Hospitals need to disinfect patient rooms, bathrooms and corridors between uses without tying up staff or leaving missed surfaces. They need a mobile robot that drives itself into an empty room and lights it with UV-C, from walls and furniture up to cupboard tops and the ceiling. It works indoors on hard floors, is wiped with disinfectant and gets drinks spilled on it. It is a middle-priced product: cost matters, but less than safety.

UV-C harms people, so opening a room door must put the lamps out. The robot must stop before it touches anyone, and must neither drive nor light while plugged in. A dead robot must still be wheeled away by hand. Hospital technicians change the main lamps without tools.

| Target or limit | Value |
|---|---|
| Yearly volume | 20 |
| Clear doorway to pass | 900 mm wide, 2,100 mm high |
| Turning on the spot | in a 2.0 m corridor |
| Mass | 70 kg at most |
| Speed | 0.5 m/s |
| Floor | ramps to 1:20, door strips to 8 mm |
| UV-C dose, surface facing the robot at 2 m | 40 mJ/cm² in 10 minutes |
| Supply and working power | 24 V class, 350 W |
| Running time, lamps lit | 2 h per charge |
| Charging | 230 V, IEC 60320 C14 inlet, within 10 h |
| Stability | 90 N push at 1.5 m height, any direction |

## Design

## How much light, and from where

A typical 30 W low-pressure tube gives about 12 W of UV-C. Six give 72 W. At 2 m that is 72 / (π² × 2²) = 1.8 W/m². In the worst direction three tubes hide behind the other three, which leaves 0.9 W/m², or about 55 mJ/cm² in 10 minutes. The target is 40.

The tubes stand upright in an open ring of 131 mm radius round a 45 mm column, lit from about 695 to 1,530 mm high. They light the ceiling poorly, so three 10 W lamps lean out 35° from the top of the head.

| Choice | Taken | Alternative | Why it loses |
|---|---|---|---|
| Source | Mercury tubes | UV-C LEDs | At about 5% efficiency, 72 W of UV-C takes 1,400 W; the limit is 350 |
| Layout | Open ring | Reflector bank | Lights one side, so each stop is done twice |
| Motors | Upright, right-angle gearbox | In line with the wheels | Motor, brake and encoder are 123 mm long; two leave 24 mm of the 270 mm between the frames for plates and gearboxes |
| Rear wheels | Omni wheels | Castors | Two 150 mm castors with 40 mm trail sweep 460 mm side by side; there is 270 mm |
| Rear suspension | Rocker | Rigid axle | A strip under one rear wheel unloads a drive wheel |
| Frame | Bolted slotted profile | Welded tube | Needs a fixture and machining after welding, for 20 a year |

## Standing up with a tall tower

I budget 55 kg, but my sum by groups comes to 62 kg, so I size with 62 kg (608 N). The centre of mass is estimated at 410 mm high and 117 mm behind the drive axle. The omni axle is 310 mm behind the drive axle, so the drive wheels carry 193/310 of the weight, 189 N each.

- **Braking.** The tail lifts at 9.81 × 117/410 = 2.8 m/s². The brakes must stay below that.
- **Forward push.** The robot tilts 6° on to two rollers that hang 20 mm off the floor, 190 mm ahead of the axle. They then stand 190 + 117 − 410 × sin 6° = 264 mm ahead of the centre of mass and hold about 107 N at 1.5 m, or 95 N if the robot weighs only 55 kg (540 N). That is to be tested.
- **Backward push.** On the omni wheels alone, 608 × 0.193 / 1.5 = 78 N would tip it. So two more rollers hang 20 mm off the floor, 135 mm behind the omni axle; a ramp's foot and an 8 mm strip take 15 mm of that. The robot tilts 8.5° on to them. They then stand 135 + 193 − 410 × sin 8.5° = 267 mm behind the centre of mass and hold about 108 N, or 96 N at 55 kg. That too is to be tested.
- **Sideways push.** About 60 N tips it.

The last misses the 90 N target. A wider stance would cure it but take room in doorways and turns. I keep the narrow base, with the battery low between the axles, and have the robot wheeled by its deck, never by its tower. Anti-tip rollers must be added at the flanks, to put the tipping edges 90 × 1.5 / 540 = 0.25 m from the centre of mass in the tilted position, enough even at 55 kg. They may take all of the doorway's 43 mm, so their reach, their height off the floor and the side fields have to be worked out together.

## Wheels, motors and brakes

The hardest normal drive is 1 m/s² up a 1:20 ramp with 2% rolling drag: 62 × (1 + 0.49 + 0.2) = 105 N, or 6.6 N m at each 250 mm wheel. Climbing an 8 mm strip takes 189 N × 44 mm = 8.3 N m. A 100 W motor gives 0.32 × 50 × 0.85 = 13.6 N m through the 50:1 gearbox, and 27 N m at peak; the gearbox is rated for 30. At 0.5 m/s the motor turns at 1,900 of its 3,000 rpm.

The gearbox carries torque only. The wheel runs on its own shaft in two 6004 bearings 24 mm apart. The wheel's middle lies 61.5 mm from the inner one, so the outer one carries 189 × 61.5/24 = 484 N, about a tenth of its static rating. Two dowels locate each drive plate on its posts.

The brakes hold 0.15 × 50 = 7.5 N m per wheel, 120 N together, and stop the robot at 1.9 m/s². Down a 1:20 ramp 1.45 m/s² is left. Stopping then takes 100 mm of reaction, 86 mm of braking and 100 mm of tolerance. The protective fields reach 300 mm.

For a dead robot, a bent rod brings each brake's hand release to a lever in a cup sunk into the front panel.

## Four wheels on an uneven floor

The omni wheels stand 99 mm each side of a 12 mm pivot pin. The rocker swings 3° each way before it meets rubber buffers, which allows 2 × 99 × sin 3° = 10 mm between the wheels. The strip is 8 mm.

## Keeping people out of the light and out of the way

A safety receiver takes signals from the room's door switches. An opened door drops two lamp relays in series until the operator arms them again. Presence detectors back this up at each halt.

Three laser scanners see all round: one at the nose with its plane 100 mm high, two in the rear corners at 245 mm. With the stop button they feed a safety relay that opens two contactors. The charger's inhibit contact keeps one contactor open while the cord is live. It would miss a cord left in a dead socket, so the inlet has a sprung lid: shut, it presses a switch in series with that contact, and a plug holds it open.

Where a cover crosses a tyre, its edge is hemmed 3 mm away, too close for a fingertip.

## Power and leads

The deck draws 11 A × 25.6 V = 282 W. Computer, scanners, receiver, camera and contactors add 47 W, which leaves 21 W for the safety relay, control board, brakes and slow driving. The 25.6 V, 40 Ah battery holds 1,024 Wh; 80% of it lasts 2.3 h at 350 W. A 5 A charger refills it in 8 h. Peak current is 2 × 12 + 11 + 3 = 38 A, behind a 40 A breaker.

Inverter and ballasts ride in the deck, so 230 V for the lamps stays in the upper module. One power cable and one thin control lead join base and deck, and both unplug. Two lamp cables run from the deck's rear into the lower ring; one goes on up the column.

## What each family is made of

| Pieces | Material | Process and what it asks |
|---|---|---|
| Frame, rocker legs and bar, bridges, deck posts, sides and beams, column | 6063-T6 profile | Sawn, drilled, tapped; square cuts |
| Trays, brackets, base panels, covers | 5052-H32, 1.52 and 1.9 mm | Laser and bend; 2 mm inner radius |
| Drive and socket plates, tail arms, hangers, deck floor and lid | 6061-T6 plate | Laser; flat outlines |
| Bearing housings, column flanges, pivot block | 6061-T6 | Turned or milled |
| Wheel shafts | C45 | Turned, keyways milled, seats ground |
| Pins, axles, round spacers | Stainless 303 | Turned |
| Rocker cheeks, axle plates | S235, zinc plated | Laser |
| Lower ring, head, crown hub | Flame-retardant PA12, painted | Powder printed; 3 mm walls for V-0, no tooling |
| Base top plate | ASA, 9.53 mm | Routed |
| Deck end panels | ABS V0, 5 and 8 mm | Routed |

Wheels, gearmotors, battery, lamps, holders, brush strips, the inlet's lid and electrical units are bought.

## Building it and getting back in

Both side frames are bolted up with their slot nuts already in, then joined by the rocker beam and driver plate. Rocker, drive units and nose follow, then electronics tray, battery, panels, covers, top plate, bridges, rear scanners, tail arms, drive wheels and brush strips. The tower is built on the deck's lid, and the finished deck is bracketed to the bridges. Tubes, head cover and crown lamps go on last.

A tube is pushed 11 mm up against a sprung holder, until its pins clear the lower holder and the ring's collar; the holder has 15 mm of travel over a fitted tube. Its foot then swings out.

The switchgear, computer and controller lie under a hatch, but the deck stands only 58 mm above it, so the module comes off for real work there. The battery slides out sideways once that side's wheel, covers, upper rail and the strap are off. That is slow, and the price of a narrow base.

## Check against the brief

| Target | Verdict |
|---|---|
| 20 a year | Met: no piece needs its own tooling |
| Middle price | Not costed yet; quotes must be gathered before release |
| Doorway 900 × 2,100 | It fits: about 520 wide from the top plate's edge to a crown lamp's tip, 1,930 high. The 170 mm side fields leave only 43 mm each side, which the flank rollers may use up, so driving through without a stop is to be tested |
| Turn in 2.0 m | Met: about 1.75 m with the fields |
| 70 kg | Met on paper: 55 budgeted, 62 by groups, which leaves 8 for the flank rollers and full-height sensing; to be weighed with them |
| 0.5 m/s | Met |
| 1:20 ramp, 8 mm strip | Climbing is met by calculation: 8.3 of 13.6 N m. Stopping down the ramp leaves only 14 mm of field, which the rotors' inertia, not in my sum, may use up: it has to be worked out, and the downhill speed lowered to suit |
| 40 mJ/cm² at 2 m | About 55 calculated; to be tested |
| Cupboard tops and ceiling | To be tested |
| 24 V class, 350 W | Met on paper without the full-height sensing; to be measured with it |
| 2 h | Met: 2.3 h on 80% of the battery |
| C14 inlet, 10 h | Met with the robot switched off: 8 h; with computer and scanners running it takes about 12 h, and needs a 6 A charger to keep the limit |
| 90 N at 1.5 m | Missed: 60 N sideways, or 53 N at 55 kg; forward and backward are to be tested |
| Lamps out at an opened door | Provided; to be tested |
| Stops before contact | To be tested. There is no touch-sensing bumper, and what overhangs the scan planes is left to camera and map. Safety-rated sensing that opens the contactors must cover the robot's full height on every side; its type is to be worked out, and so is its power, as the safety relay, control board, brakes and driving already need the 21 W left |
| No drive or light on the cord | Met while the cord is live; for a cord left in a dead socket the inlet's lid and its switch are provided, to be tested with the hospital's plugs |
| Wheeled by hand when dead | The brakes release by hand; the push needed to turn the 50:1 gearboxes is to be tested |
| Main lamps changed without tools | Met |
| Wiping and spills | Shelf and hatch are sealed, but the vents and the deck's fan grille are open; to be tested, and hooded if drink gets in. How long the plastics last under disinfectant and UV-C is to be tested too |

One more weak spot: the 3 mm gap at the tyre stops fingers, but cloth or a thin lead could still be drawn in. A brush strip stuck on the cover closes the gap to 0.3 mm, all but the last 2 mm at each side of the tyre, where the bristles would hang into the rear scanners' plane. It is to be tried with both.

The model that follows doesn't yet have the flank rollers or the full-height sensing. Both protect people, so it can't be released without them.

design.py (build123d, millimetres) builds the pieces and their assembly, and ends with product, the parts list, where each made piece names the folder of its shop programs. Its other words: bodies: what moves as one, the first standing still; joins: how the copies of a body hold; joints: a tree, each at 0 in the pose drawn; holds_by: the pair that keeps a setting, or hand, or load; stops: copies that meet at the end of a range; couples: gears, screws, belts and cables; rolls: how it runs on the floor; cables: drawn only; order: each copy with the way it comes from, and how far; show: about six seconds of the product at work; along: threaded on before the wire is fixed; yearly: how many are made in a year; spec: the ratings, loads, sizes and flows of such a product; drives: what moves each axis; unit: two parts of one bought reducer or screw. Part 1 of 5:

FILE: design.py
"""Mobile UV-C disinfection robot: a ring of six tubes and three crown lamps on a differential-drive base.

z is up, +y is forward, and the origin lies on the floor under the column.
"""

import math
from collections import defaultdict
from functools import cache

from build123d import *


# ---------------------------------------------------------------- stock and holes
THIN, SHEET, PAD, PLATE, THICK = 1.52, 1.9, 3.04, 4.76, 6.35  # sheet gauges
BEND_R = 2
EDGE_BREAK, BRUSH_BREAK = 0.4, 0.25  # on cut edges that a hand meets: milled on large flat plates, brushed on large folded ones and on long profiles
PITCH = {3: 0.5, 4: 0.7, 5: 0.8, 6: 1, 8: 1.25, 10: 1.5}
CLEAR = {3: 3.4, 4: 4.5, 5: 5.5, 6: 6.6, 8: 9, 10: 11}
SINK = 2.24  # ISO 10642 head over thread diameter
CLINCH_HOLE, STANDOFF_D, STANDOFF_H, INSERT_LEN = 5.4, 4.2, 14, 6
STUD_D, STUD_LEN, LUG_T, LUG_LEN = 4, 15, 0.8, 16
WASHER = (17, 6.4, 3)  # DIN 7349 for M6: thick, to bridge a slot
GROMMET_HOLE, TAPPING_HOLE, TAPPING_LEN, INSERT_HOLE = 20, 2.3, 13, {4: 5, 5: 6}
LEAD_GLAND, POWER_GLAND, GLAND_PITCH = 12, 16, 1.5  # EN 60423 threads
LOOM_D, TIE_T, TIE_SCREW = 7, 1, 10  # the heavy cables, and the screwed-down ties that hold them in pairs
LOOM_HEIGHTS = (TIE_T + LOOM_D / 2, TIE_T + 1.5 * LOOM_D)

# ---------------------------------------------------------------- slotted profile, 30 mm grid, 8 mm slot
GRID = 30
HALF = GRID / 2
SLOT_W, SLOT_LIP, SLOT_DEPTH = 8.2, 2, 9
SLOT_FLANK = [(SLOT_W / 2, -1), (SLOT_W / 2, SLOT_LIP), (8.25, SLOT_LIP), (8.25, 5.3), (4.55, SLOT_DEPTH)]
VOID_FLANK = [(4.55, 9), (8.8, 4.75), (13, 4.75)]  # hollow between two cells
CORE_D, CORNER_HOLE_D, CORNER_HOLE_AT, PROFILE_R = 6.8, 4.2, 11.5, 2
CORNER_CORE_D, CORNER_WALL, CORNER_CELLS = 4.2, 2, [(-HALF, HALF), (HALF, -HALF)]
SEAT_D, CORE_TAP = 14, 22  # a bolt's head sits on the slot's floor

# ---------------------------------------------------------------- frame
FRAME_X, FRAME_LOW, FRAME_TOP = 150, 80, 430
FRAME_IN, FRAME_OUT = FRAME_X - HALF, FRAME_X + HALF
REAR_POST_Y, END_POST_Y = -185, 321
AXLE_Y, WHEEL_D, WHEEL_W = 125, 250, 50
AXLE_Z = WHEEL_D / 2
POST_SPAN = 120  # the two posts that carry a drive
MID_POST_Y, FRONT_POST_Y = AXLE_Y - POST_SPAN / 2, AXLE_Y + POST_SPAN / 2
REAR_POST_FOOT, BUMPER_Z = 60, 75
POST_LEN, REAR_POST_LEN = FRAME_TOP - GRID - FRAME_LOW, FRAME_TOP - GRID - REAR_POST_FOOT
SIDE_RAIL_Z = (95, 155)
SIDE_RAIL_LEN = MID_POST_Y - REAR_POST_Y - GRID
TIE_Z, ROCKER_BEAM_Z = 330, 260
TIE_LEN = END_POST_Y + REAR_POST_Y - GRID
END_POST_LEN = 168
TOP_BEAM_Y, TOP_BEAM_LEN = 265, 430
TOP_RAIL_LEN = 2 * TOP_BEAM_Y - GRID
END_Y = END_POST_Y + HALF

# ---------------------------------------------------------------- drive unit; s runs outward from the frame's inner face
DRIVE_PLATE = (POST_SPAN + GRID, 90)
DRIVE_PLATE_HOLES = [(a * POST_SPAN / 2, b * 30) for a in (1, -1) for b in (1, -1)]
DOWEL, DOWEL_HOLE, DOWEL_FIT = (6, 20), 6.1, -0.02  # two in each drive plate set the axle's height on the posts
DOWEL_HOLES = [(a * POST_SPAN / 2, 0) for a in (1, -1)]
TIP_AT, TIP_ROLLER, TIP_BUSH = (315, 45), (50, 18), (12, 18, 1.5)  # anti-tip roller, 20 off the floor; its bush, flange and flange's thickness
TIP_LEN = TIP_ROLLER[1] + 2 * TIP_BUSH[2] + 0.4
TAIL_AT, TAIL_BOLTS = (-320, 45), (105, 165)  # anti-tip roller behind the omni wheels, 20 off the floor too; heights of its arm's bolts on the rear post
NOSE_AT, NOSE_LEN = (255, 50), 2 * (FRAME_IN - THICK)  # the bar between the two anti-tip arms
ARM_HOLES = [(y - AXLE_Y, z - AXLE_Z) for y, z in (TIP_AT, NOSE_AT)]
GEARBOX_PCD, PILOT_D = 72, 50
BEARING = (20, 42, 12)  # 6004
BEARING_S = (-6.5, 17.5)
HOUSING_S, HOUSING_D, HOUSING_FLANGE, HOUSING_BORE = (-9, 35), 56, (86, 8), 36
BORE_CLIP = (44.5, 1.85, 1.75)  # DIN 472 for 42: groove diameter and width, clip thickness
SHAFT_CLIP = (19, 1.3, 1.2)  # DIN 471 for 20
COLLAR_S, COLLAR_D = BEARING_S[1] + BEARING[2], 26
WHEEL_S = 36
SHAFT_S, SHAFT_STEP_S = (-65, WHEEL_S + WHEEL_W - 1), -10
SEAT_FIT, SLIP_FIT, RUNNING_FIT = 0.01, -0.02, -0.04  # k6 (ground) in a bearing, g8 in a hub, e8 in a bush
HOUSING_FIT, BORE_FIT = 0.012, -0.02  # H7 round an outer ring that stands still, N8 round one that turns
LEAD_IN = 0.5
GEAR_BORE, WHEEL_BORE = 16, 20
GEAR_KEY, WHEEL_KEY = (5, 40, 3, -38), (6, 36, 3.5, 60)  # DIN 6885: width, length, depth in the shaft, s of the middle
SHAFT_TAP = 20
WHEEL_CAP, SAFETY_WASHER = (34, 5, 1.5), (13, 8.4, 0.8)
BEARING_SPACER = (25, BEARING[0] + 0.5, BEARING_S[1] - BEARING_S[0] - BEARING[2])
RIM_D, HUB_D = 196, 52
GEARBOX, RATIO = (70, 70, 66), 50
MOTOR_S = -THICK - GEARBOX[2] / 2
MOTOR_W, MOTOR_H, BRAKE_H, ENCODER_H, STAGE_TOP = 57, 75, 30, 18, 88
MOTOR_SHAFT, MOTOR_KEY = 8, (3, 14, 1.8)  # k6, with its key
MOTOR_FLANGE, MOTOR_SCREWS, MOTOR_PILOT = 6, (47.14, 47.14), 38.1  # NEMA 23 face
RELEASE_AT, RELEASE_BOSS, RELEASE_HUB, RELEASE_TURN = (13, 183), (12, 58), (11, 22), 90  # the brake's release spindle, from the gearbox's middle
RELEASE_X, RELEASE_Z = FRAME_IN + MOTOR_S + RELEASE_AT[0], AXLE_Z + RELEASE_AT[1]
LEVER_D, LEVER_R, LEVER_ARM, LEVER_START, LEVER_PIN, LEVER_HOLE = 6.35, 10, 32, 34, (9, 3.2), 9.5
CUP_D, CUP_DEPTH, CUP_WALL, CUP_BOSS, CUP_PLAY = 62, 20, 3, (14, 8), 0.55  # sinks a lever into the front panel
CUP_OFFSET, CUP_SCREWS, CUP_EAR = 17, [(40, 0), (-40, 0)], 11  # its middle lies so far from the rod, halfway through the arm's swing
LEVER_LEN = END_Y - CUP_DEPTH + 2 - AXLE_Y - LEVER_START

# ---------------------------------------------------------------- rocker and omni wheels
OMNI_D, OMNI_X, OMNI_HUB_W, OMNI_ROW, ROLLERS = 150, 99, 40, 11.5, 8
OMNI_Z = OMNI_D / 2
ROLLER_D, ROLLER_LEN = 20, 30
OMNI_BEARING = (12, 28, 8)  # 6001
BUFFER, BUFFER_GAP = (20, 15), 3.4
LEG_X, LEG_LEN, LEG_TOP = 55, 170, ROCKER_BEAM_Z - HALF - BUFFER[1] - BUFFER_GAP
ROCKER_BAR_LEN, ROCKER_BAR_Z = 190, 170
PIVOT_Z, PIVOT_D, ROCKER_SWING = 207, 12, 3
PIVOT_BLOCK, PIVOT_BOLTS, PIVOT_TAP = (2 * LEG_X - GRID, 25.4, 38.1), (-10, 10), 16
BUSH_D, BUSH_LEN, BUSH_FLANGE, BUSH_FIT = 16, 12, (22, 2), 0.036  # r7 in a reamed H7
CHEEK_BOLTS, CHEEK_W, CHEEK_R = (-20, 20), 68, 15
PIN_HEAD, PIN_GROOVE = (18, 3), (9, 1.3)  # groove for a DIN 6799 clip
PIN_GRIP = GRID + 2 * PLATE + 0.8
PIN_LEN = PIN_GRIP + 4
AXLE_HEAD, AXLE_FLATS, AXLE_SEAT, AXLE_LEN = (17, 5), (14, 4), 48, 97
AXLE_THREAD, AXLE_HOLE = (10, 19), 10.2
AXLE_COLLAR = (26, 4, OMNI_X - OMNI_HUB_W / 2 - LEG_X - HALF)
OMNI_SPACER = (16, OMNI_BEARING[0] + 0.2, OMNI_HUB_W - 2 * OMNI_BEARING[2])

# ---------------------------------------------------------------- battery and electronics in the base
BATTERY, BATTERY_Y = (250, 150, 190), -27
BATTERY_SOCKETS, SOCKET_SINK = {"power": (0, 145), "data": (52, 170)}, 8  # sunk in its front face, so that it slides out past the middle post
FLOOR_LIP, FLOOR_HOLES = 22, [(a * FRAME_X, b * 55) for a in (1, -1) for b in (1, -1)]
FOAM_T, FOAM_FITTED, BATTERY_PLAY = 6, 4, 1.5  # the strap's pad is squeezed by a third
STRAP_W, STRAP_H = 30, FRAME_LOW + BATTERY[2] + FOAM_FITTED - SIDE_RAIL_Z[1] - HALF
TRAY_Z, TRAY_Y, TRAY_WALL = 315, (-290, 80), 30
TRAY_TOP = TRAY_Z + SHEET
TRAY_SCREW_Y = (-210, MID_POST_Y)
GROMMET_X, GROMMET_Y = 100, -206
CHARGER, CHARGER_AT, CHARGER_FEET = (120, 60, 42), (-5, -254), (100, 40)
COMPUTER, COMPUTER_AT, COMPUTER_FEET = (117, 112, 40), (-68, 0), (95, 126)
CONTROLLER, CONTROLLER_AT = (110, 100), (68, -10)
BOARD_T, BOARD_R, BOARD_HOLE, BOARD_EDGE = 1.6, 3, 3.2, 4.5
DIN_Y, DIN_LEN, DIN_SCREW_X, END_CLAMP_X, DIN_H = -130, 216, 101, 91, 7.5  # EN 60715 rail, 35 x 7.5
MODULE_LEN, MODULE_H = 90, 58
CONTACTOR_X, PRECHARGE_X, TERMINALS_X, SUPPLY_RELAY_X, CONTROL_SUPPLY_X, SAFETY_RELAY_X = (-68.5, -32.5), -5.5, 21.5, 43, 55.5, 76  # all under the hatch's window
TRAY_EARTH, TRAY_TIE = (110, -275), (TERMINALS_X - 14, 66)
DRIVER_PLATE_Z, DRIVER_SCREW_Z, DRIVER_TIE_Z = (255, 378), (275, 360), 271
DRIVER, DRIVER_X, DRIVER_Z, DRIVER_FEET = (70, 110, 26), 40, 310, (56, 96)
CAMERA, CAMERA_Z, CAMERA_SCREWS, BRACKET_SCREWS, BRACKET_DROP = (90, 25, 25), 378, 45, 50, 17
SCANNER, SCANNER_FEET, SCANNER_REACH, SCANNER_STEP = (60, 60, 46), (40, 40), 57, (20, 30)  # its foot, and the step in the front one's bracket
SCANNER_H, SCANNER_SOCKETS = 86, (10, 38)  # its plane lies 64 from its foot
TAIL_SCANNER_AT, TAIL_SCANNER_TURN, HANGER_SCREWS, HANGER_EDGE = (180, -245), 22.5, 54, 38
RECEIVER, RECEIVER_SCREWS, RECEIVER_SOCKET_Z = (100, 64, 30), 116, 17
BREAKER, BREAKER_Z, BREAKER_CUT, BREAKER_SCREWS = (38, 64, 48), 300, (38, 32), (19, 52.4)

# ---------------------------------------------------------------- covers and panels
POD_Z, POD_H, POD_X, POD_EDGE_X, POD_KNEE_X, POD_RETURN_Y, POD_TAB_R = 340, 176, 231, 130, 172, 105, 15
POD_SCREW_Z, POD_SCREW_Y = (-52, 52), 90
HEM_X, HEM_LEG, HEM_RELIEF = (174, 224), 7, 2  # folded inward where a cover crosses a tyre
STRIP_INSET, STRIP_T, STRIP_PLAY = 2, 3, 0.3  # brush strip there: short of the tyre's sides, thickness, bristles to tyre
PANEL_Z, SHELF_W, SHELF_Y, CONTROLS_Y = (261, 421), 268, -282.5, -311
SHELF_UPSTAND, SHELF_SEAL = 8, (12, 12)  # under the top plate's edge, which squeezes the seal by a quarter
BARREL_D, BARREL_HOLE = 22, 22.3  # IEC 60947 panel switches
KEY_X, SELECTOR_X, RESET_X, STOP_X = -108, -68, 66, 110
GAUGE, GAUGE_CUT, GAUGE_SCREWS = (66, 24), (46, 19), [(-28, 0), (28, 0)]
POWER_Z, SOCKET_X, SOCKET_Z = 385, 81, 346
FRONT_RETURN, PANEL_RETURN, PANEL_EARTH = 15, 22, (100, 13)  # stiffening flanges, and the earth stud in the rear one
INLET_CUT, INLET_SCREWS = (27.5, 20), [(-20, 0), (20, 0)]  # IEC 60320 C14
PLUG_SWITCH_DROP, INLET_LID_RISE, INLET_LID_SCREWS = 25, 23, [(-13, 0), (13, 0)]  # under and over the inlet's middle
NETWORK_CUT, NETWORK_SCREWS = 24, [(-9.5, 12), (9.5, -12)]  # D-size RJ45 socket
ANTENNA_X, ANTENNA_Z, ANTENNA_LEAN, SMA_D = 34, 331, (-19, 32), 6.35  # RP-SMA
SENSOR_D, SENSOR_HOLE, SENSOR_Z, FRONT_SENSOR_X = 16, 16.2, 375, 90
VENT, VENT_PITCH, FRONT_VENT = (50, 5), 12, 32
TOP_T, TOP_X, TOP_Y, TOP_KNEE_X, TOP_NOTCH, TOP_R = 9.53, 237, 345, 175, (136, -292), 8
TOP_NOSE, NOTCH_CORNER = 6, 18  # the plate leads all else at the front, and laps the shelf's corners
BASE_TOP = FRAME_TOP + TOP_T
HATCH_X, HATCH_Y, HATCH_LAP, HATCH_REAR_LAP = (100, 146), (-175, -85, 100), 16, 5  # a T
HATCH_SEAL, HATCH_REBATE = (3, 3), (3.5, 2)  # the hatch seats on the plate and squeezes its seal by a third
TOP_SCREW_X = 132
FOOT_SPACER, SPACER_PLAY = (46, 26), 0.6
POWER_SOCKET_AT, POWER_SOCKET_D, POWER_SOCKET_SCREWS = (-122, -239), 19, [(-21, 0), (21, 0)]
POWER_SOCKET_HOLE, POWER_FLANGE, ENABLE_HOLE_AT = POWER_SOCKET_D + 0.5, 4, (-18, -218)

# ---------------------------------------------------------------- bridges and deck
DECK_W, DECK_L, DECK_H, DECK_R = 420, 440, 120, 26
BRIDGE_X = DECK_W / 2 - GRID
FOOT_BOLT_X = (174, 198)
DECK_Z = BASE_TOP + 2 * GRID
DECK_FLOOR = DECK_Z + PLATE
LID_Z = DECK_FLOOR + DECK_H
LID_TOP = LID_Z + PLATE
WALL_X, WALL_Y = DECK_W / 2 - HALF, DECK_L / 2 - HALF
DECK_BEAM_LEN, DECK_SIDE_LEN = DECK_W - 4 * GRID, DECK_L - 4 * GRID
DECK_TAP = 14
QUARTERS = [(1, 1), (-1, 1), (-1, -1), (1, -1)]
POST_CORES = [(a * x, b * y) for a, b in QUARTERS for x, y in ((WALL_X - GRID, WALL_Y), (WALL_X, WALL_Y - GRID))]
WALL_SCREW = 100
SIDE_SCREWS = [(a * WALL_X, b * WALL_SCREW) for a, b in QUARTERS]
BEAM_SCREWS = [(a * WALL_SCREW, b * WALL_Y) for a, b in QUARTERS]
JOINER, FOOT_CAP_T, FOOT_CAP_PEG = 54, 2, (CORNER_CORE_D + 0.1, 8)
ANGLE, ANGLE_W, ANGLE_T = 28, 20, 4.5
INFILL_T, INFILL_W = 8, DECK_BEAM_LEN + 2 * SLOT_DEPTH - 0.4
INFILL_ROOM = 0.8  # over the rear panel, so that the lid always seats on the posts
LAMP_PLUGS, LAMP_PLUG_TURN, LAMP_SOCKET_D = [(-80, 594), (-26, 582)], (14, 22), 17
DECK_LAMPS, DECK_SENSOR, ENABLE_LEAD = [(46, 596), (78, 596)], (108, 596), (-102, 594)
COUPLER_AT, COUPLER_LEAN = (-87, -235, 520), -14
FAN, FAN_SCREWS, FAN_Z = (80, 80, 25), 71.5, DECK_FLOOR + 75
DOOR, DOOR_T, DOOR_SCREWS = (DECK_BEAM_LEN + 56, 98), 5, (DECK_BEAM_LEN + GRID, 64)  # the deck's front panel
INVERTER, INVERTER_AT, INVERTER_FEET = (150, 190, 58), (-95, 15), (100, 206)
BALLAST, BALLAST_X, BALLAST_Y, BALLAST_FEET = (42, 180, 30), (22, 78, 134), -30, 196
RELAY_BOARD, RELAY_BOARD_AT = (130, 80), (108, 135)
DECK_GLAND, DECK_EARTH, LID_EARTH = (POWER_SOCKET_AT[0], -150), (-130, 160), (-87, -50)

# ---------------------------------------------------------------- tower; bearings are measured from the rear, anticlockwise
TUBES, TUBE_R, TUBE_D, TUBE_LEN = 6, 131, 26, 894.6  # T8, 30 W
PIN_SPAN, PIN_D, PIN_H = 12.7, 2.4, 7  # G13 cap
CAP_D, CAP_H = 24.4, 15
HOLDER_D, HOLDER_H, HOLDER_EAR, HOLDER_SCREWS = 30, 45, 3, 44
UPPER_HOLDER, HOLDER_BORE, PLUNGER_H = (33, 34), (27, 29), 16
COLUMN_W, COLUMN_LEN, COLUMN_TURN, COLUMN_BORE, COLUMN_CORES, COLUMN_TAP = 45, 887, 45, 16, 34, 16
COLUMN_FLANK = [(5, -1), (5, 2.5), (12, 2.5), (12, 9), (8.5, 12.5)]
FLANGE_D, FLANGE_T, FLANGE_BOSS, FLANGE_H, FLANGE_PCD = 136, 6, 70, 25, 120
FLANGE_CHANNEL, FLANGE_SEAT = (14, 18), (11, 7)  # way for the lamp leads; counterbore
SPIDER_R, SPIDER_HUB_R, SPIDER_BORE, SPOKE_W = 152, 76, 62, 62
SHELL_SCREW_R, SHELL_WALL, BOSS_D, SHELL_SEAT = 91, 3, 13, (8, 6.5)
RING_HOLE, TRAY_HOLE = 31, 34  # IEC 60081 allows the glass 28; in the head it also leans 3 degrees as it is swung out
RING_D, RING_H, RING_R, COLLAR, BLANK = 324, 51, 10, (38, 2), (36, 3)
RING_GAP, RING_GAP_AT, RING_TIE_R = (LOOM_D + 0.6, 16.5), 16, 152  # too narrow for a finger
COLUMN_Z = LID_TOP + PLATE + FLANGE_H
SPIDER_Z = COLUMN_Z + COLUMN_LEN + FLANGE_H
TUBE_Z = LID_TOP + PLATE + HOLDER_H
HEAD_D, HEAD_Z, HEAD_H, HEAD_SEAM, HEAD_CHAMFER, HEAD_R = 328, 1530, 106, 16, 14, 16
HEAD_SCREW_Z, HEAD_SCREW_AT = 60, 8
LUG_W, LUG_TOP, LUG_LEAD, RIM_LEAD = 14, HEAD_SCREW_Z + 12, (3.5, 6), 1  # together they centre the cover from 4 mm aside
HEAD_BLOCK_AT, HEAD_BLOCK_SCREWS, HEAD_EARTH, HEAD_BOSS_AT = (0, 98), 36, (73, 42), (24, -10)
CROWN_AT, CROWN_R, CROWN_TILT, CROWN_SCREW_R, STUB_SCREW_R = 84, 74, 35, 16, 103
STUB_D, STUB_LEN, STUB_SEAT, STUB_FLOOR, CROWN_BASE = 64, 62, 48, 12, (100, 3)
E27_D, E27_PITCH, E27_LEN = 26.4, 3.629, 24  # IEC 60061 lamp cap
E27_HOLDER, E27_SKIRT, E27_SCREWS = (40, 60), (61, 14), 18
CROWN_LAMP_LEN, CROWN_GLASS_D = 243, 11

# Connectors on the two boards: name and place
CONTROLLER_PLUGS = {"coil 1": (-38, -43), "coil 2": (-27, -43), "precharge": (-15, -43), "safety": (-3, -43), "supply": (8, -43), "supply relay": (19, -43), "battery": (32, -43),
                    "key": (45, -33), "power button": (46, -23), "selector": (47, -13), "gauge": (46, -3), "sensor right": (46, 24), "sensor front": (34, 43), "sensor left": (21, 43),
                    "deck": (2, 43), "computer": (-18, 43), "receiver": (43, 13), "charger": (-47, -30), "driver right": (-47, 10), "driver left": (-47, 0)}
RELAY_X = (-24, -2, 20, 42)
RELAY_PLUGS = {"mains": (-48, -28), **{f"lamps {k + 1}": (x, -28) for k, x in enumerate(RELAY_X)}, "base": (-42, 32), "sensor": (-20, 32), "fan": (0, 32), "signal 1": (18, 32), "signal 2": (36, 32)}

# Cross holes of the frame profiles: (distance from the foot, side it is drilled from, screw size, seated in the slot).
REAR_POST_HOLES = [(z - REAR_POST_FOOT, side, 8, seated) for z, side, seated in ((SIDE_RAIL_Z[0], "-Y", True), (SIDE_RAIL_Z[1], "-Y", False), (TIE_Z, "+Y", True),
                                                                                 (ROCKER_BEAM_Z, "+X", True), (ROCKER_BEAM_Z, "-X", True))]
MID_POST_HOLES = [(SIDE_RAIL_Z[0] - FRAME_LOW, "+Y", 8, True)]
FRONT_POST_HOLES = [(TIE_Z - FRAME_LOW, "-Y", 8, True)]
END_POST_HOLES = [(TIE_Z - FRAME_TOP + END_POST_LEN, "+Y", 8, True)]
TOP_RAIL_HOLES = [(y + TOP_RAIL_LEN / 2, "-Y", 8, True) for y in (REAR_POST_Y, MID_POST_Y, FRONT_POST_Y)]
TOP_BEAM_HOLES = [*[(TOP_BEAM_LEN / 2 + a * FRAME_X, "+X", 8, True) for a in (1, -1)],
                  *[(TOP_BEAM_LEN / 2 + a * x, "+Y", 6, False) for a in (1, -1) for x in FOOT_BOLT_X]]
ROCKER_BEAM_HOLES = [(FRAME_IN + x, "+X", 8, False) for x in CHEEK_BOLTS]
LEG_FOOT = LEG_TOP - LEG_LEN
LEG_HOLES = [*[(PIVOT_Z + z - LEG_FOOT, "+X", 6, True) for z in PIVOT_BOLTS], (ROCKER_BAR_Z - LEG_FOOT, "+Y", 6, False)]

X, Y, Z = Vector(1, 0, 0), Vector(0, 1, 0), Vector(0, 0, 1)
SIDES = {"+X": X, "-X": -X, "+Y": Y, "-Y": -Y}
ON = (Align.CENTER, Align.CENTER, Align.MIN)
UNDER = (Align.CENTER, Align.CENTER, Align.MAX)


def four(span, centre=(0, 0)):
    """The corners of a rectangular hole pattern."""
    return [(centre[0] + a * span[0] / 2, centre[1] + b * span[1] / 2) for a, b in QUARTERS]


def polar(radius, bearing):
    return radius * math.sin(math.radians(bearing)), -radius * math.cos(math.radians(bearing))


def around(radius, count, first=0):
    return [polar(radius, first + 360 * k / count) for k in range(count)]


def board_holes(size, centre=(0, 0)):
    return four((size[0] - 2 * BOARD_EDGE, size[1] - 2 * BOARD_EDGE), centre)


GEARBOX_HOLES = around(GEARBOX_PCD / 2, 4, 45)
FLANGE_HOLES = around(FLANGE_PCD / 2, 6, 30)
SPIDER_HOLES = around(FLANGE_PCD / 2, 6, 30 + COLUMN_TURN)
SHELL_SCREWS = around(SHELL_SCREW_R, 4, 45)
HOLDER_PLACES = [Rot(0, 0, 360 * k / TUBES) * Pos(0, -TUBE_R) for k in range(TUBES)]
HOLDER_HOLES = [tuple((p * Pos(a * HOLDER_SCREWS / 2, 0)).position)[:2] for p in HOLDER_PLACES for a in (1, -1)]
HEAD_BOSSES = [tuple((p * Pos(*HEAD_BOSS_AT)).position)[:2] for p in HOLDER_PLACES]
HEAD_BLOCK_HOLES = [(HEAD_BLOCK_AT[0] + a * HEAD_BLOCK_SCREWS / 2, HEAD_BLOCK_AT[1]) for a in (1, -1)]
CROWN_SCREWS, STUB_SCREWS = around(CROWN_SCREW_R, 3, CROWN_AT + 60), around(STUB_SCREW_R, 3, CROWN_AT)
STUB_PLACES = [Rot(0, 0, CROWN_AT + 120 * k) * Pos(0, -CROWN_R) * Rot(CROWN_TILT, 0, 0) for k in range(3)]
HEAD_SCREW_PLACES = [Rot(0, 0, HEAD_SCREW_AT + 120 * k) * Pos(0, -HEAD_D / 2, HEAD_SCREW_Z) * Rot(90, 0, 0) for k in range(3)]
DECK_M4 = [*four(INVERTER_FEET, INVERTER_AT), *[(x, BALLAST_Y + a * BALLAST_FEET / 2) for x in BALLAST_X for a in (1, -1)]]
DIN_HOLES, COMPUTER_HOLES = [(a * DIN_SCREW_X, DIN_Y) for a in (1, -1)], four(COMPUTER_FEET, COMPUTER_AT)
TRAY_TIE_HOLE = (TRAY_TIE[0] + TIE_SCREW, TRAY_TIE[1])
TRAY_NUTS = [*DIN_HOLES, *COMPUTER_HOLES, TRAY_TIE_HOLE]
RING_TIE = Rot(0, 0, RING_GAP_AT) * Pos(0, -RING_TIE_R)
RING_TIE_HOLE = tuple((RING_TIE * Pos(TIE_SCREW, 0)).position)[:2]
SIDE_PANEL_NUTS = [(a * POD_SCREW_Y, z) for a in (1, -1) for z in POD_SCREW_Z]
FAN_HOLES = four((FAN_SCREWS, FAN_SCREWS))
COLUMN_HOLES = four((COLUMN_CORES, COLUMN_CORES))
HATCH_HOLES = [(a * (HATCH_X[i] - HATCH_LAP / 2), HATCH_Y[k] + b * HATCH_LAP / 2) for a in (1, -1) for i, k, b in ((0, 0, 1), (1, 1, 1), (1, 2, -1))]
TOP_SCREWS = four((2 * TOP_SCREW_X, 2 * TOP_BEAM_Y))
END_POST_CORES = four((2 * FRAME_X, 2 * END_POST_Y))
FOOT_SPACERS, FOOT_SPACER_HOLES = four((sum(FOOT_BOLT_X), 2 * TOP_BEAM_Y)), [(x - sum(FOOT_BOLT_X) / 2, 0) for x in FOOT_BOLT_X]
GROMMETS = [(a * GROMMET_X, GROMMET_Y) for a in (1, -1)]
HANGER_HOLES = [(FRAME_X - TAIL_SCANNER_AT[0], a * HANGER_SCREWS / 2) for a in (1, -1)]
HANGER_FEET = around(math.hypot(*SCANNER_FEET) / 2, 8, TAIL_SCANNER_TURN)
CUP_WAYS = {a: Vector(-a, 0, -1).normalized() for a in (1, -1)}
CUP_CENTRES = {a: Vector(a * RELEASE_X, END_Y, RELEASE_Z) + way * CUP_OFFSET for a, way in CUP_WAYS.items()}
POWER_SOCKET_HOLES = [(POWER_SOCKET_AT[0] + x, POWER_SOCKET_AT[1] + y) for x, y in POWER_SOCKET_SCREWS]


# ================================================================ sketches that several pieces share
def half_section(*points):
    """The outline (radius, z) of a round piece."""
    with BuildSketch(Plane.XZ) as section:
        Polygon(*points, align=None)
    return section.sketch


def folded(plane, corners, t):
    """The section of a bent sheet: one face runs through the corners, and the metal lies to its left."""
    face = [Vector(*c) for c in corners]
    ways = [(b - a).normalized() for a, b in zip(face, face[1:])]
    left = [Vector(-w.Y, w.X) for w in ways]
    back = [p + (a + b) * (t / (1 + a.dot(b))) for p, a, b in zip(face, [left[0], *left], [*left, left[-1]])]
    with BuildSketch(plane) as section:
        Polygon(*face, *back[::-1], align=None)
        for p, q, a, b in zip(face[1:], back[1:], ways, ways[1:]):
            inner, outer = (q, p) if a.cross(b).Z > 0 else (p, q)
            fillet(section.vertices().sort_by_distance(outer)[0], BEND_R + t)
            fillet(section.vertices().sort_by_distance(inner)[0], BEND_R)
    return section.sketch


def slot_outline(flank, face):
    """A T-slot in the face that lies so far along +x from the middle of its cell."""
    return [(face - v, u) for u, v in flank] + [(face - v, -u) for u, v in flank[::-1]]


def cut_cells(cells, solid, core):
    """In the open sketch: a core in each cell, a slot in each free side, a hollow between neighbours."""
    void = [(a * v, a * b * u) for a in (1, -1) for b in (-1, 1) for u, v in VOID_FLANK[::b]]
    for x, y in cells:
        with Locations((x, y)):
            Circle(core / 2, mode=Mode.SUBTRACT)
        for turn, (a, b) in zip((0, 90, 180, 270), ((1, 0), (0, 1), (-1, 0), (0, -1))):
            neighbour = (x + a * GRID, y + b * GRID)
            if neighbour not in solid:
                with Locations(Pos(x, y) * Rot(0, 0, turn)):
                    Polygon(*slot_outline(SLOT_FLANK, HALF), align=None, mode=Mode.SUBTRACT)
            elif neighbour in cells and turn < 180:
                with Locations(Pos(x + a * HALF, y + b * HALF) * Rot(0, 0, turn)):
                    Polygon(*void, align=None, mode=Mode.SUBTRACT)


@cache
def profile_section(count=1):
    """30 x 30, 30 x 60 or 30 x 120 profile, long side along x."""
    cells = [(GRID * k - HALF * (count - 1), 0) for k in range(count)]
    with BuildSketch() as section:
        RectangleRounded(GRID * count, GRID, PROFILE_R)
        cut_cells(cells, cells, CORE_D)
        with GridLocations(GRID * (count - 1) + 2 * CORNER_HOLE_AT, 2 * CORNER_HOLE_AT, 2, 2):
            Circle(CORNER_HOLE_D / 2, mode=Mode.SUBTRACT)
    return section.sketch


def corner_outline():
    with BuildSketch() as outline:
        Polygon((-GRID, 0), (0, 0), (0, -GRID), (GRID, -GRID), (GRID, GRID), (-GRID, GRID), align=None)
        fillet(outline.vertices().filter_by(lambda v: min(v.X, v.Y) < -HALF), PROFILE_R)
        fillet(outline.vertices().sort_by_distance((GRID, GRID))[0], GRID - 0.5)
    return outline.sketch


@cache
def corner_section():
    """60 x 60 corner profile: two cells at right angles and a quarter round toward +x, +y."""
    with BuildSketch() as hollow:
        Circle(GRID - CORNER_WALL)
        with Locations((CORNER_WALL - 6, CORNER_WALL - 6)):
            Rectangle(2 * GRID, 2 * GRID, align=Align.MIN, mode=Mode.INTERSECT)
        with Locations((-2 * GRID + 4, -2 * GRID + 4)):
            Rectangle(2 * GRID, 2 * GRID, align=Align.MIN, mode=Mode.SUBTRACT)
    with BuildSketch() as section:
        add(corner_outline())
        cut_cells(CORNER_CELLS, [*CORNER_CELLS, (HALF, HALF)], CORNER_CORE_D)
        add(hollow.sketch, mode=Mode.SUBTRACT)
    return section.sketch


@cache
def column_section():
    """45 x 45 profile with 10 mm slots, a bore for the lamp leads and a screw core in each corner."""
    with BuildSketch() as section:
        RectangleRounded(COLUMN_W, COLUMN_W, 3)
        with PolarLocations(0, 4):
            Polygon(*slot_outline(COLUMN_FLANK, COLUMN_W / 2), align=None, mode=Mode.SUBTRACT)
        Circle(COLUMN_BORE / 2, mode=Mode.SUBTRACT)
        with GridLocations(COLUMN_CORES, COLUMN_CORES, 2, 2):
            Circle((6 - PITCH[6]) / 2, mode=Mode.SUBTRACT)
    return section.sketch


def drill(points, d, plane=Plane.XY, depth=None):
    """In the open part: a pattern of plain holes, sunk from that plane."""
    with Locations(plane):
        with Locations(*points):
            if depth:
                Cylinder(d / 2, depth, align=UNDER, mode=Mode.SUBTRACT)
            else:
                Hole(d / 2)


def countersink(points, size, plane):
    with Locations(plane):
        with Locations(*points):
            CounterSinkHole(CLEAR[size] / 2, SINK * size / 2, counter_sink_angle=90)


def brush_edges(sheet, t):
    """In the open part: breaks a folded sheet's cut edges on both faces, all but those of its screw holes."""
    normals = defaultdict(list)
    for face in sheet.faces():
        for edge in face.edges():
            normals[edge].append(face.normal_at(edge @ 0.5))
    sharp = [e for e, n in normals.items() if n[0].dot(n[-1]) < 0.5 and not math.isclose(e.length, t, abs_tol=0.01)]
    chamfer([e for e in sharp if not (e.is_closed and e.radius < CLEAR[6] / 2)], BRUSH_BREAK)


def blind_thread(place, size, depth):
    """In the open part: a tapped hole with three pitches of core hole and the drill's point under it."""
    core = (size - PITCH[size]) / 2
    floor = depth + 3 * PITCH[size]
    outline = half_section((0, 0), (0, -floor - 0.6 * core), (core, -floor), (core, -depth), (size / 2, -depth), (size / 2, 0))
    revolve(place * outline, Axis(place.position, Plane(place).z_dir), mode=Mode.SUBTRACT)


def profile(length, holes=(), tapped=(), count=1, brushed=()):
    """A length of slotted profile along z, with cross holes, M8 in the core at the tapped ends, and broken edges at the brushed ones."""
    with BuildPart() as bar:
        extrude(profile_section(count), length)
        for end in brushed:
            chamfer(bar.faces().sort_by(Axis.Z)[-1 if end == "top" else 0].outer_wire().edges(), BRUSH_BREAK)
        for z, side, size, seated in holes:
            with Locations(Plane(SIDES[side] * HALF + Z * z, z_dir=SIDES[side])):
                CounterBoreHole(CLEAR[size] / 2, SEAT_D / 2, SLOT_DEPTH) if seated else Hole(CLEAR[size] / 2)
        for end in tapped:
            drill([(0, 0)], 8, Plane.XY.offset(length) if end == "top" else Plane.YX, CORE_TAP)
    return bar.part


FOOT_END, TOP_END, BOTH_ENDS = ("foot",), ("top",), ("foot", "top")


# ================================================================ frame
def make_rear_post():
    return profile(REAR_POST_LEN, REAR_POST_HOLES, TOP_END, brushed=FOOT_END)


def drive_post(holes):
    """With the hole for a drive plate's dowel."""
    with BuildPart() as post:
        add(profile(POST_LEN, holes, TOP_END, brushed=FOOT_END))
        drill([(0, AXLE_Z - FRAME_LOW)], DOWEL_HOLE, Plane.YZ)
    return post.part


def make_middle_post():
    return drive_post(MID_POST_HOLES)


def make_front_post():
    return drive_post(FRONT_POST_HOLES)


def make_end_post():
    return profile(END_POST_LEN, END_POST_HOLES, TOP_END)


def make_side_rail():
    return profile(SIDE_RAIL_LEN, tapped=BOTH_ENDS)


def make_tie_rail():
    return profile(TIE_LEN, tapped=BOTH_ENDS)


def make_top_rail():
    return profile(TOP_RAIL_LEN, TOP_RAIL_HOLES, BOTH_ENDS)


def make_top_beam():
    return profile(TOP_BEAM_LEN, TOP_BEAM_HOLES)


def make_rocker_beam():
    return profile(2 * FRAME_IN, ROCKER_BEAM_HOLES, BOTH_ENDS)


def make_nose_bar():
    return profile(NOSE_LEN, tapped=BOTH_ENDS)


def pad(size, t):
    """Spreads a bolt's pull over a profile's corners."""
    with BuildPart() as plate:
        with BuildSketch():
            RectangleRounded(GRID, GRID, 3)
            Circle(CLEAR[size] / 2, mode=Mode.SUBTRACT)
        extrude(amount=t)
    return plate.part


def make_bolt_plate():
    return pad(8, PAD)


def make_floor_plate(brushed=True):
    """Carries the battery between two lips, and ties the side frames together."""
    edge = BATTERY[1] / 2 + BEND_R + SHEET
    with BuildPart() as plate:
        extrude(folded(Plane.YZ, [(-edge, FLOOR_LIP), (-edge, 0), (edge, 0), (edge, FLOOR_LIP)], SHEET), FRAME_OUT, both=True)
        with GridLocations(BATTERY[0] + 40, BATTERY[1] + 14, 2, 2):  # the lips end short of the frame
            Box(60, 20, 3 * FLOOR_LIP, mode=Mode.SUBTRACT)
        drill(FLOOR_HOLES, CLEAR[5])
        if brushed:
            brush_edges(plate, SHEET)
    return plate.part


def make_battery_strap():
    x = BATTERY[0] / 2 + BATTERY_PLAY
    with BuildPart() as strap:
        extrude(folded(Plane.XZ, [(2 - FRAME_OUT, 0), (-x, 0), (-x, STRAP_H), (x, STRAP_H), (x, 0), (FRAME_OUT - 2, 0)], SHEET), STRAP_W / 2, both=True)
        drill([(FRAME_X, 0), (-FRAME_X, 0)], CLEAR[5])
    return strap.part


def make_electronics_tray():
    with BuildPart() as tray:
        section = [(-FRAME_IN, TRAY_WALL), (-FRAME_IN, 0), (FRAME_IN, 0), (FRAME_IN, TRAY_WALL)]
        extrude(folded(Plane.XZ.offset(-TRAY_Y[0]), section, SHEET), TRAY_Y[1] - TRAY_Y[0], dir=Y)
        drill([(y, TIE_Z - TRAY_Z) for y in TRAY_SCREW_Y], CLEAR[5], Plane.YZ)
        drill(four(CHARGER_FEET, CHARGER_AT), CLEAR[4])
        drill([TRAY_EARTH], STUD_D)
        drill(TRAY_NUTS, CLINCH_HOLE)
        drill(board_holes(CONTROLLER, CONTROLLER_AT), STANDOFF_D)
        drill(GROMMETS, GROMMET_HOLE)
    return tray.part


def make_driver_plate():
    """A channel between the front posts: it braces them and cools the motor drivers."""
    with BuildPart() as plate:
        section = [(FRAME_IN, 2 - HALF), (FRAME_IN, HALF), (-FRAME_IN, HALF), (-FRAME_IN, 2 - HALF)]
        extrude(folded(Plane.XY, section, SHEET), DRIVER_PLATE_Z[1] - DRIVER_PLATE_Z[0], dir=Z)
        drill([(0, z - DRIVER_PLATE_Z[0]) for z in DRIVER_SCREW_Z], CLEAR[5], Plane.YZ)
        drill([p for a in (1, -1) for p in four(DRIVER_FEET, (a * DRIVER_X, DRIVER_Z - DRIVER_PLATE_Z[0]))], CLEAR[4], Plane.XZ)
        drill([(a * RELEASE_X, RELEASE_Z - DRIVER_PLATE_Z[0]) for a in (1, -1)], LEVER_HOLE, Plane.XZ)
        drill([(0, DRIVER_TIE_Z - DRIVER_PLATE_Z[0])], CLINCH_HOLE, Plane.XZ)
    return plate.part


def make_camera_bracket():
    """Hangs from the front top beam; its origin lies on that beam's slot."""
    reach, camera = END_Y - 1 - CAMERA[2] - TOP_BEAM_Y - HALF, CAMERA_Z - FRAME_TOP + HALF
    with BuildPart() as bracket:
        extrude(folded(Plane.YZ, [(0, 12), (0, -BRACKET_DROP), (reach - SHEET, -BRACKET_DROP), (reach - SHEET, camera - 12)], SHEET), 36, both=True)
        drill([(a * BRACKET_SCREWS / 2, 0) for a in (1, -1)], CLEAR[5], Plane.XZ)
        drill([(a * CAMERA_SCREWS / 2, camera) for a in (1, -1)], CLEAR[3], Plane.XZ)
    return bracket.part


def make_scanner_bracket():
    """Drawn on its back, with its origin over the nose bar's slot; it carries the front scanner."""
    step, rise = SCANNER_STEP
    with BuildPart() as bracket:
        extrude(folded(Plane.YZ, [(-12, 0), (step, 0), (step, rise), (SCANNER_REACH + SCANNER[1] / 2 + 3, rise)], SHEET), BRACKET_SCREWS / 2 + 10, both=True)
        drill([(a * BRACKET_SCREWS / 2, 0) for a in (1, -1)], CLEAR[5])
        drill(four(SCANNER_FEET, (0, SCANNER_REACH)), CLEAR[3])
    return bracket.part


def make_scanner_hanger():
    """Screwed under a rear tie rail, with x outward. A scanner hangs from every second hole of the ring, so it serves both sides."""
    edge, corner = HANGER_EDGE, HANGER_EDGE / 2
    with BuildPart() as hanger:
        with BuildSketch() as outline:
            Polygon((-edge, -edge), (corner, -edge), (edge, -corner), (edge, corner), (corner, edge), (-edge, edge), align=None)
            fillet(outline.vertices(), 4)
            Circle(corner, mode=Mode.SUBTRACT)
        extrude(amount=THICK)
        drill(HANGER_HOLES, CLEAR[5])
        countersink(HANGER_FEET, 3, Plane.XY.offset(THICK))
    return hanger.part


def make_tail_arm():
    """Runs back from a rear post to its anti-tip roller. Its origin lies on the floor under the post, and it serves both sides."""
    (low, high), y, z = TAIL_BOLTS, TAIL_AT[0] - REAR_POST_Y, TAIL_AT[1]
    with BuildPart() as arm:
        with BuildSketch() as outline:
            Polygon((HALF, high + HALF), (-HALF, high + HALF), (-HALF, low + 32), (y - HALF, z + HALF), (y - HALF, z - HALF), (y + HALF, z - HALF),
                    (-HALF, low - HALF), (HALF, low - HALF), align=None)
            fillet(outline.vertices(), 6)
        extrude(amount=PLATE)
        drill([(0, low), (0, high)], CLEAR[6])
        drill([(y, z)], CLEAR[8])
    return arm.part


# ================================================================ drive unit, along z = s
def make_drive_plate():
    """Its arm runs forward, along x, to the anti-tip roller; the same plate serves both sides."""
    x, y = DRIVE_PLATE[0] / 2, DRIVE_PLATE[1] / 2
    (tip, axle), (bar, middle) = ARM_HOLES
    top, under, end = middle + HALF, axle - HALF, tip + HALF
    with BuildPart() as plate:
        with BuildSketch() as outline:
            Polygon((-x, y), (-x, -y), (x - GRID, -y), (x - GRID - y - under, under), (end, under), (end, top), (bar, top), (x, top + bar - x), (x, y), align=None)
            fillet(outline.vertices(), 6)
            Circle(PILOT_D / 2 + 0.2, mode=Mode.SUBTRACT)
        extrude(amount=THICK)
        drill([*DRIVE_PLATE_HOLES, *GEARBOX_HOLES], CLEAR[6])
        drill(ARM_HOLES, CLEAR[8])
        drill(DOWEL_HOLES, DOWEL[0] + DOWEL_FIT)
        chamfer(plate.edges(Select.LAST).filter_by(GeomType.CIRCLE), LEAD_IN)
    return plate.part


def make_release_lever():
    """A bent rod: it runs along z from the brake's spindle into its cup in the front panel, where its arm points along x."""
    with BuildPart() as lever:
        with BuildLine(Plane.XZ) as path:
            FilletPolyline((0, 0), (0, LEVER_LEN + LEVER_R), (LEVER_ARM, LEVER_LEN + LEVER_R), radius=LEVER_R)
        with BuildSketch():
            Circle(LEVER_D / 2)
        sweep(path=path.line)
        chamfer(lever.faces().filter_by(GeomType.PLANE).edges(), LEAD_IN)
        drill([(0, LEVER_PIN[0])], LEVER_PIN[1], Plane.YZ)
    return lever.part


def make_lever_cup():
    """Its rim, z = 0, lies on the back of the front panel; the boss in its floor is the lever's outer bearing."""
    with BuildPart() as cup:
        Cylinder(CUP_D / 2 + CUP_WALL, CUP_DEPTH + CUP_WALL, align=UNDER)
        with BuildSketch():
            SlotCenterToCenter(CUP_SCREWS[0][0] - CUP_SCREWS[1][0], CUP_EAR)
        extrude(amount=-CUP_WALL)
        drill([(0, 0)], CUP_D, Plane.XY, CUP_DEPTH)
        fillet(cup.edges(Select.LAST).sort_by(Axis.Z)[0], CUP_WALL)
        with Locations((-CUP_OFFSET, 0, -CUP_DEPTH)):
            Cylinder(CUP_BOSS[0] / 2, CUP_BOSS[1], align=UNDER)
            CounterSinkHole((LEVER_D + CUP_PLAY) / 2, (LEVER_D + CUP_PLAY) / 2 + LEAD_IN, counter_sink_angle=90)
        drill(CUP_SCREWS, CLEAR[3])
    return cup.part


def make_bearing_housing():
    """Both 6004 bearings slide by hand into one bore, between a shoulder and a circlip; the spigot centres the gearbox."""
    (inner, outer), pilot, seat = HOUSING_S, (PILOT_D + SLIP_FIT) / 2, (BEARING[1] + HOUSING_FIT) / 2
    flange, flange_t = HOUSING_FLANGE[0] / 2, HOUSING_FLANGE[1]
    with BuildPart() as housing:
        revolve(half_section((HOUSING_BORE / 2, inner), (pilot, inner), (pilot, 0), (flange, 0), (flange, flange_t), (HOUSING_D / 2, flange_t),
                             (HOUSING_D / 2, outer), (seat, outer), (seat, BEARING_S[0]), (HOUSING_BORE / 2, BEARING_S[0])), Axis.Z)
        rims = housing.edges().filter_by(GeomType.CIRCLE)
        chamfer([*rims.group_by(Axis.Z)[-1], rims.group_by(Axis.Z)[0].sort_by(SortBy.RADIUS)[-1], *rims.group_by(SortBy.RADIUS)[-1]], LEAD_IN)
        with Locations((0, 0, COLLAR_S)):
            Cylinder(BORE_CLIP[0] / 2, BORE_CLIP[1], align=ON, mode=Mode.SUBTRACT)
        drill(GEARBOX_HOLES, CLEAR[6])
    return housing.part


def make_wheel_shaft():
    (inner, outer), c = SHAFT_S, LEAD_IN
    gear, seat, wheel = (GEAR_BORE + SLIP_FIT) / 2, (BEARING[0] + SEAT_FIT) / 2, (WHEEL_BORE + SLIP_FIT) / 2
    with BuildPart() as shaft:
        revolve(half_section((0, inner), (gear - c, inner), (gear, inner + c), (gear, SHAFT_STEP_S), (seat - c, SHAFT_STEP_S), (seat, SHAFT_STEP_S + c),
                             (seat, COLLAR_S), (COLLAR_D / 2, COLLAR_S), (COLLAR_D / 2, WHEEL_S), (wheel, WHEEL_S), (wheel, outer - c), (wheel - c, outer), (0, outer)), Axis.Z)
        with BuildSketch(Plane.XY.offset(BEARING_S[0])):
            Circle(COLLAR_D / 2)
            Circle(SHAFT_CLIP[0] / 2, mode=Mode.SUBTRACT)
        extrude(amount=-SHAFT_CLIP[1], mode=Mode.SUBTRACT)
        for bore, (width, length, depth, s) in ((GEAR_BORE, GEAR_KEY), (WHEEL_BORE, WHEEL_KEY)):
            with BuildSketch(Plane((0, bore / 2 - depth, s), Z, Y)):
                SlotOverall(length, width)
            extrude(amount=width, mode=Mode.SUBTRACT)
        blind_thread(Pos(0, 0, outer), 8, SHAFT_TAP)
    return shaft.part


def sleeve(outside, bore, length):
    with BuildPart() as ring:
        Cylinder(outside / 2, length, align=ON)
        Hole(bore / 2)
    return ring.part


def make_bearing_spacer():
    return sleeve(*BEARING_SPACER)


def make_wheel_cap():
    with BuildPart() as cap:
        Cylinder(WHEEL_CAP[0] / 2, WHEEL_CAP[1], align=ON)
        chamfer(cap.edges().sort_by(Axis.Z)[-1], WHEEL_CAP[2])
        Hole(CLEAR[8] / 2)
    return cap.part


# ================================================================ rocker
def make_rocker_bar():
    return profile(ROCKER_BAR_LEN)

def make_rocker_leg():
    with BuildPart() as leg:
        add(profile(LEG_LEN, LEG_HOLES))
        drill([(0, OMNI_Z - LEG_FOOT)], AXLE_HOLE, Plane.YZ)
    return leg.part


def make_pivot_block():
    with BuildPart() as block:
        Box(*PIVOT_BLOCK)
        drill([(0, 0)], BUSH_D, Plane.XZ)
        chamfer(block.edges().filter_by(GeomType.CIRCLE), LEAD_IN)
        for a in (1, -1):
            for z in PIVOT_BOLTS:
                blind_thread(Pos(a * PIVOT_BLOCK[0] / 2, 0, z) * Rot(0, a * 90, 0), 6, PIVOT_TAP)
    return block.part


def make_rocker_cheek():
    beam = ROCKER_BEAM_Z - PIVOT_Z
    with BuildPart() as cheek:
        with BuildSketch() as outline:
            Polygon((CHEEK_R, -CHEEK_R), (CHEEK_R, 5), (CHEEK_W / 2, beam - HALF), (CHEEK_W / 2, beam + HALF), (-CHEEK_W / 2, beam + HALF),
                    (-CHEEK_W / 2, beam - HALF), (-CHEEK_R, 5), (-CHEEK_R, -CHEEK_R), align=None)
            fillet(outline.vertices(), 8)
        extrude(amount=PLATE)
        drill([(x, beam) for x in CHEEK_BOLTS], CLEAR[8])
        drill([(0, 0)], PIVOT_D)
        chamfer(cheek.edges(Select.LAST).filter_by(GeomType.CIRCLE), LEAD_IN)
    return cheek.part


def make_pivot_pin():
    head, r, c = PIN_HEAD[0] / 2, (PIVOT_D + RUNNING_FIT) / 2, LEAD_IN
    with BuildPart() as pin:
        revolve(half_section((0, -PIN_HEAD[1]), (head, -PIN_HEAD[1]), (head, 0), (r, 0), (r, PIN_GRIP), (PIN_GROOVE[0] / 2, PIN_GRIP),
                             (PIN_GROOVE[0] / 2, PIN_GRIP + PIN_GROOVE[1]), (r, PIN_GRIP + PIN_GROOVE[1]), (r, PIN_LEN - c), (r - c, PIN_LEN), (0, PIN_LEN)), Axis.Z)
    return pin.part


def make_omni_axle():
    """12 g8 under the two 6001 bearings, M10 through the rocker leg."""
    head, seat, shank = AXLE_HEAD[0] / 2, (OMNI_BEARING[0] + SLIP_FIT) / 2, AXLE_THREAD[0] / 2
    with BuildPart() as axle:
        revolve(half_section((0, -AXLE_HEAD[1]), (head, -AXLE_HEAD[1]), (head, 0), (seat, 0), (seat, AXLE_SEAT - 1), (shank, AXLE_SEAT),
                             (shank, AXLE_LEN - 1), (shank - 1, AXLE_LEN), (0, AXLE_LEN)), Axis.Z)
        with Locations(*[(0, a * (AXLE_FLATS[0] / 2 + 2), AXLE_FLATS[1] - AXLE_HEAD[1]) for a in (1, -1)]):
            Box(AXLE_HEAD[0], 4, AXLE_HEAD[1], align=UNDER, mode=Mode.SUBTRACT)
    return axle.part


def make_axle_plate():
    return pad(AXLE_THREAD[0], PLATE)


def make_omni_spacer():
    return sleeve(*OMNI_SPACER)


def make_axle_collar():
    with BuildPart() as collar:
        Cylinder(AXLE_COLLAR[0] / 2, AXLE_COLLAR[1], align=ON)
        Cylinder(OMNI_SPACER[0] / 2, AXLE_COLLAR[2], align=ON)
        Hole(OMNI_SPACER[1] / 2)
    return collar.part


# ================================================================ covers
def make_corner_cover(brushed=True):
    """The right rear cover; turned over, it serves the other three corners.

    At the front its return wall stands nearly square to the tyre and 3 from it, too close for a fingertip; both ends of that wall are hemmed.
    """
    rear, flange, nose = END_Y + 2 * THIN, FRAME_OUT + SHEET + THIN, BEND_R + THIN
    section = [(POD_EDGE_X, -rear), (POD_KNEE_X, -rear), (POD_X, POD_X - POD_KNEE_X - rear), (POD_X, -POD_RETURN_Y), (flange, -POD_RETURN_Y), (flange, 10 - POD_SCREW_Y)]
    with BuildPart() as cover:
        extrude(folded(Plane.XY, section, THIN), POD_H / 2, both=True)
        fillet(cover.edges().filter_by(Axis.Y).group_by(Axis.X)[0], POD_TAB_R)
        with Locations(*[(sum(HEM_X) / 2, -POD_RETURN_Y, a * POD_H / 2) for a in (1, -1)]):
            Box(HEM_X[1] - HEM_X[0] + 2 * HEM_RELIEF, 4 * THIN, 2 * (nose + THIN), mode=Mode.SUBTRACT)
        with BuildSketch(Plane.YZ.offset(HEM_X[0])):
            with Locations((-POD_RETURN_Y - nose, 0)):
                SlotOverall(POD_H, 2 * nose, rotation=90)
                SlotOverall(POD_H - 2 * THIN, 2 * BEND_R, rotation=90, mode=Mode.SUBTRACT)
                Rectangle(2 * nose, POD_H - 2 * (nose + HEM_LEG), align=(Align.MAX, Align.CENTER), mode=Mode.SUBTRACT)
        extrude(amount=HEM_X[1] - HEM_X[0])
        drill([(FRAME_X, z) for z in POD_SCREW_Z], CLEAR[5], Plane.XZ.offset(rear), THIN)
        drill([(-POD_SCREW_Y, z) for z in POD_SCREW_Z], CLEAR[4], Plane.YZ.offset(flange), THIN)
        if brushed:
            brush_edges(cover, THIN)
    return cover.part


def clear_posts(plane):
    """In the open panel: the flange that lies on that plane stops short of the end posts."""
    with Locations(plane):
        with GridLocations(SHELF_W + 50, 0, 2, 1):
            Box(50, 150, 12, mode=Mode.SUBTRACT)


def make_rear_panel():
    """Its outer face lies on y = 0; the shelf on top carries the controls, and ends in an upstand under the top plate, so that spills run off outside."""
    (low, high), back = PANEL_Z, SHELF_Y + END_Y + THIN
    with BuildPart() as panel:
        extrude(folded(Plane.YZ, [(back, high + SHELF_UPSTAND), (back, high), (0, high), (0, low), (PANEL_RETURN, low)], THIN), FRAME_OUT, both=True)
        for z in (low, high, high + SHELF_UPSTAND):
            clear_posts(Plane.XY.offset(z))
        drill([PANEL_EARTH], STUD_D, Plane.XY.offset(low + THIN), THIN)
        with BuildSketch(Plane.XZ):
            with Locations(*[(a * FRAME_X, POD_Z + z) for a in (1, -1) for z in POD_SCREW_Z]):
                Circle(CLEAR[5] / 2)
            with Locations((0, POWER_Z)):
                Circle(BARREL_HOLE / 2)
            with Locations((ANTENNA_X, ANTENNA_Z), (-ANTENNA_X, ANTENNA_Z)):
                Circle(6.5 / 2)
            with Locations((SOCKET_X, SOCKET_Z - PLUG_SWITCH_DROP)):
                Circle(SENSOR_HOLE / 2)
            with Locations(*[(SOCKET_X + x, SOCKET_Z + INLET_LID_RISE) for x, y in INLET_LID_SCREWS]):
                Circle(CLEAR[3] / 2)
            with Locations((SOCKET_X, SOCKET_Z)):
                RectangleRounded(*INLET_CUT, 2)
                with Locations(*INLET_SCREWS):
                    Circle(CLEAR[3] / 2)
            with Locations((-SOCKET_X, SOCKET_Z)):
                Circle(NETWORK_CUT / 2)
                with Locations(*NETWORK_SCREWS):
                    Circle(CLEAR[3] / 2)
        extrude(amount=-THIN, mode=Mode.SUBTRACT)
        with BuildSketch(Plane((0, CONTROLS_Y + END_Y + THIN, high))):
            with Locations(*[(x, 0) for x in (KEY_X, SELECTOR_X, RESET_X, STOP_X)]):
                Circle(BARREL_HOLE / 2)
            RectangleRounded(*GAUGE_CUT, 1)
            with Locations(*GAUGE_SCREWS):
                Circle(CLEAR[3] / 2)
        extrude(amount=-THIN, mode=Mode.SUBTRACT)
    return panel.part


def make_front_panel(brushed=True):
    """A shallow channel, stiff against a knock; its origin lies at the covers' middle height."""
    edge, back = POD_H / 2 - 2, THIN - FRONT_RETURN
    with BuildPart() as panel:
        extrude(folded(Plane.YZ, [(edge, back), (edge, THIN), (-edge, THIN), (-edge, back)], THIN), FRAME_OUT, both=True)
        for y in (edge, -edge):
            clear_posts(Plane.XZ.offset(y))
        with BuildSketch():
            with Locations(*[(a * FRAME_X, z) for a in (1, -1) for z in POD_SCREW_Z]):
                Circle(CLEAR[5] / 2)
            with Locations((0, CAMERA_Z - POD_Z)):
                SlotOverall(CAMERA[0] - 2, CAMERA[1] - 3)
            with Locations((-FRONT_SENSOR_X, SENSOR_Z - POD_Z)):
                Circle(SENSOR_HOLE / 2)
            with Locations(*[Pos(-p.X, p.Z - POD_Z) * Rot(0, 0, -a * RELEASE_TURN / 2) for a, p in CUP_CENTRES.items()]):
                Circle(CUP_D / 2)
                with Locations(*CUP_SCREWS):
                    Circle(CLEAR[3] / 2)
            with Locations((0, BREAKER_Z - POD_Z)):
                RectangleRounded(*BREAKER_CUT, 1)
                with Locations(*four(BREAKER_SCREWS)):
                    Circle(CLEAR[3] / 2)
                with GridLocations(BREAKER[0] + FRONT_VENT + VENT_PITCH, VENT_PITCH, 2, 6):
                    SlotOverall(FRONT_VENT, VENT[1])
        extrude(amount=THIN, mode=Mode.SUBTRACT)
        if brushed:
            brush_edges(panel, THIN)
    return panel.part
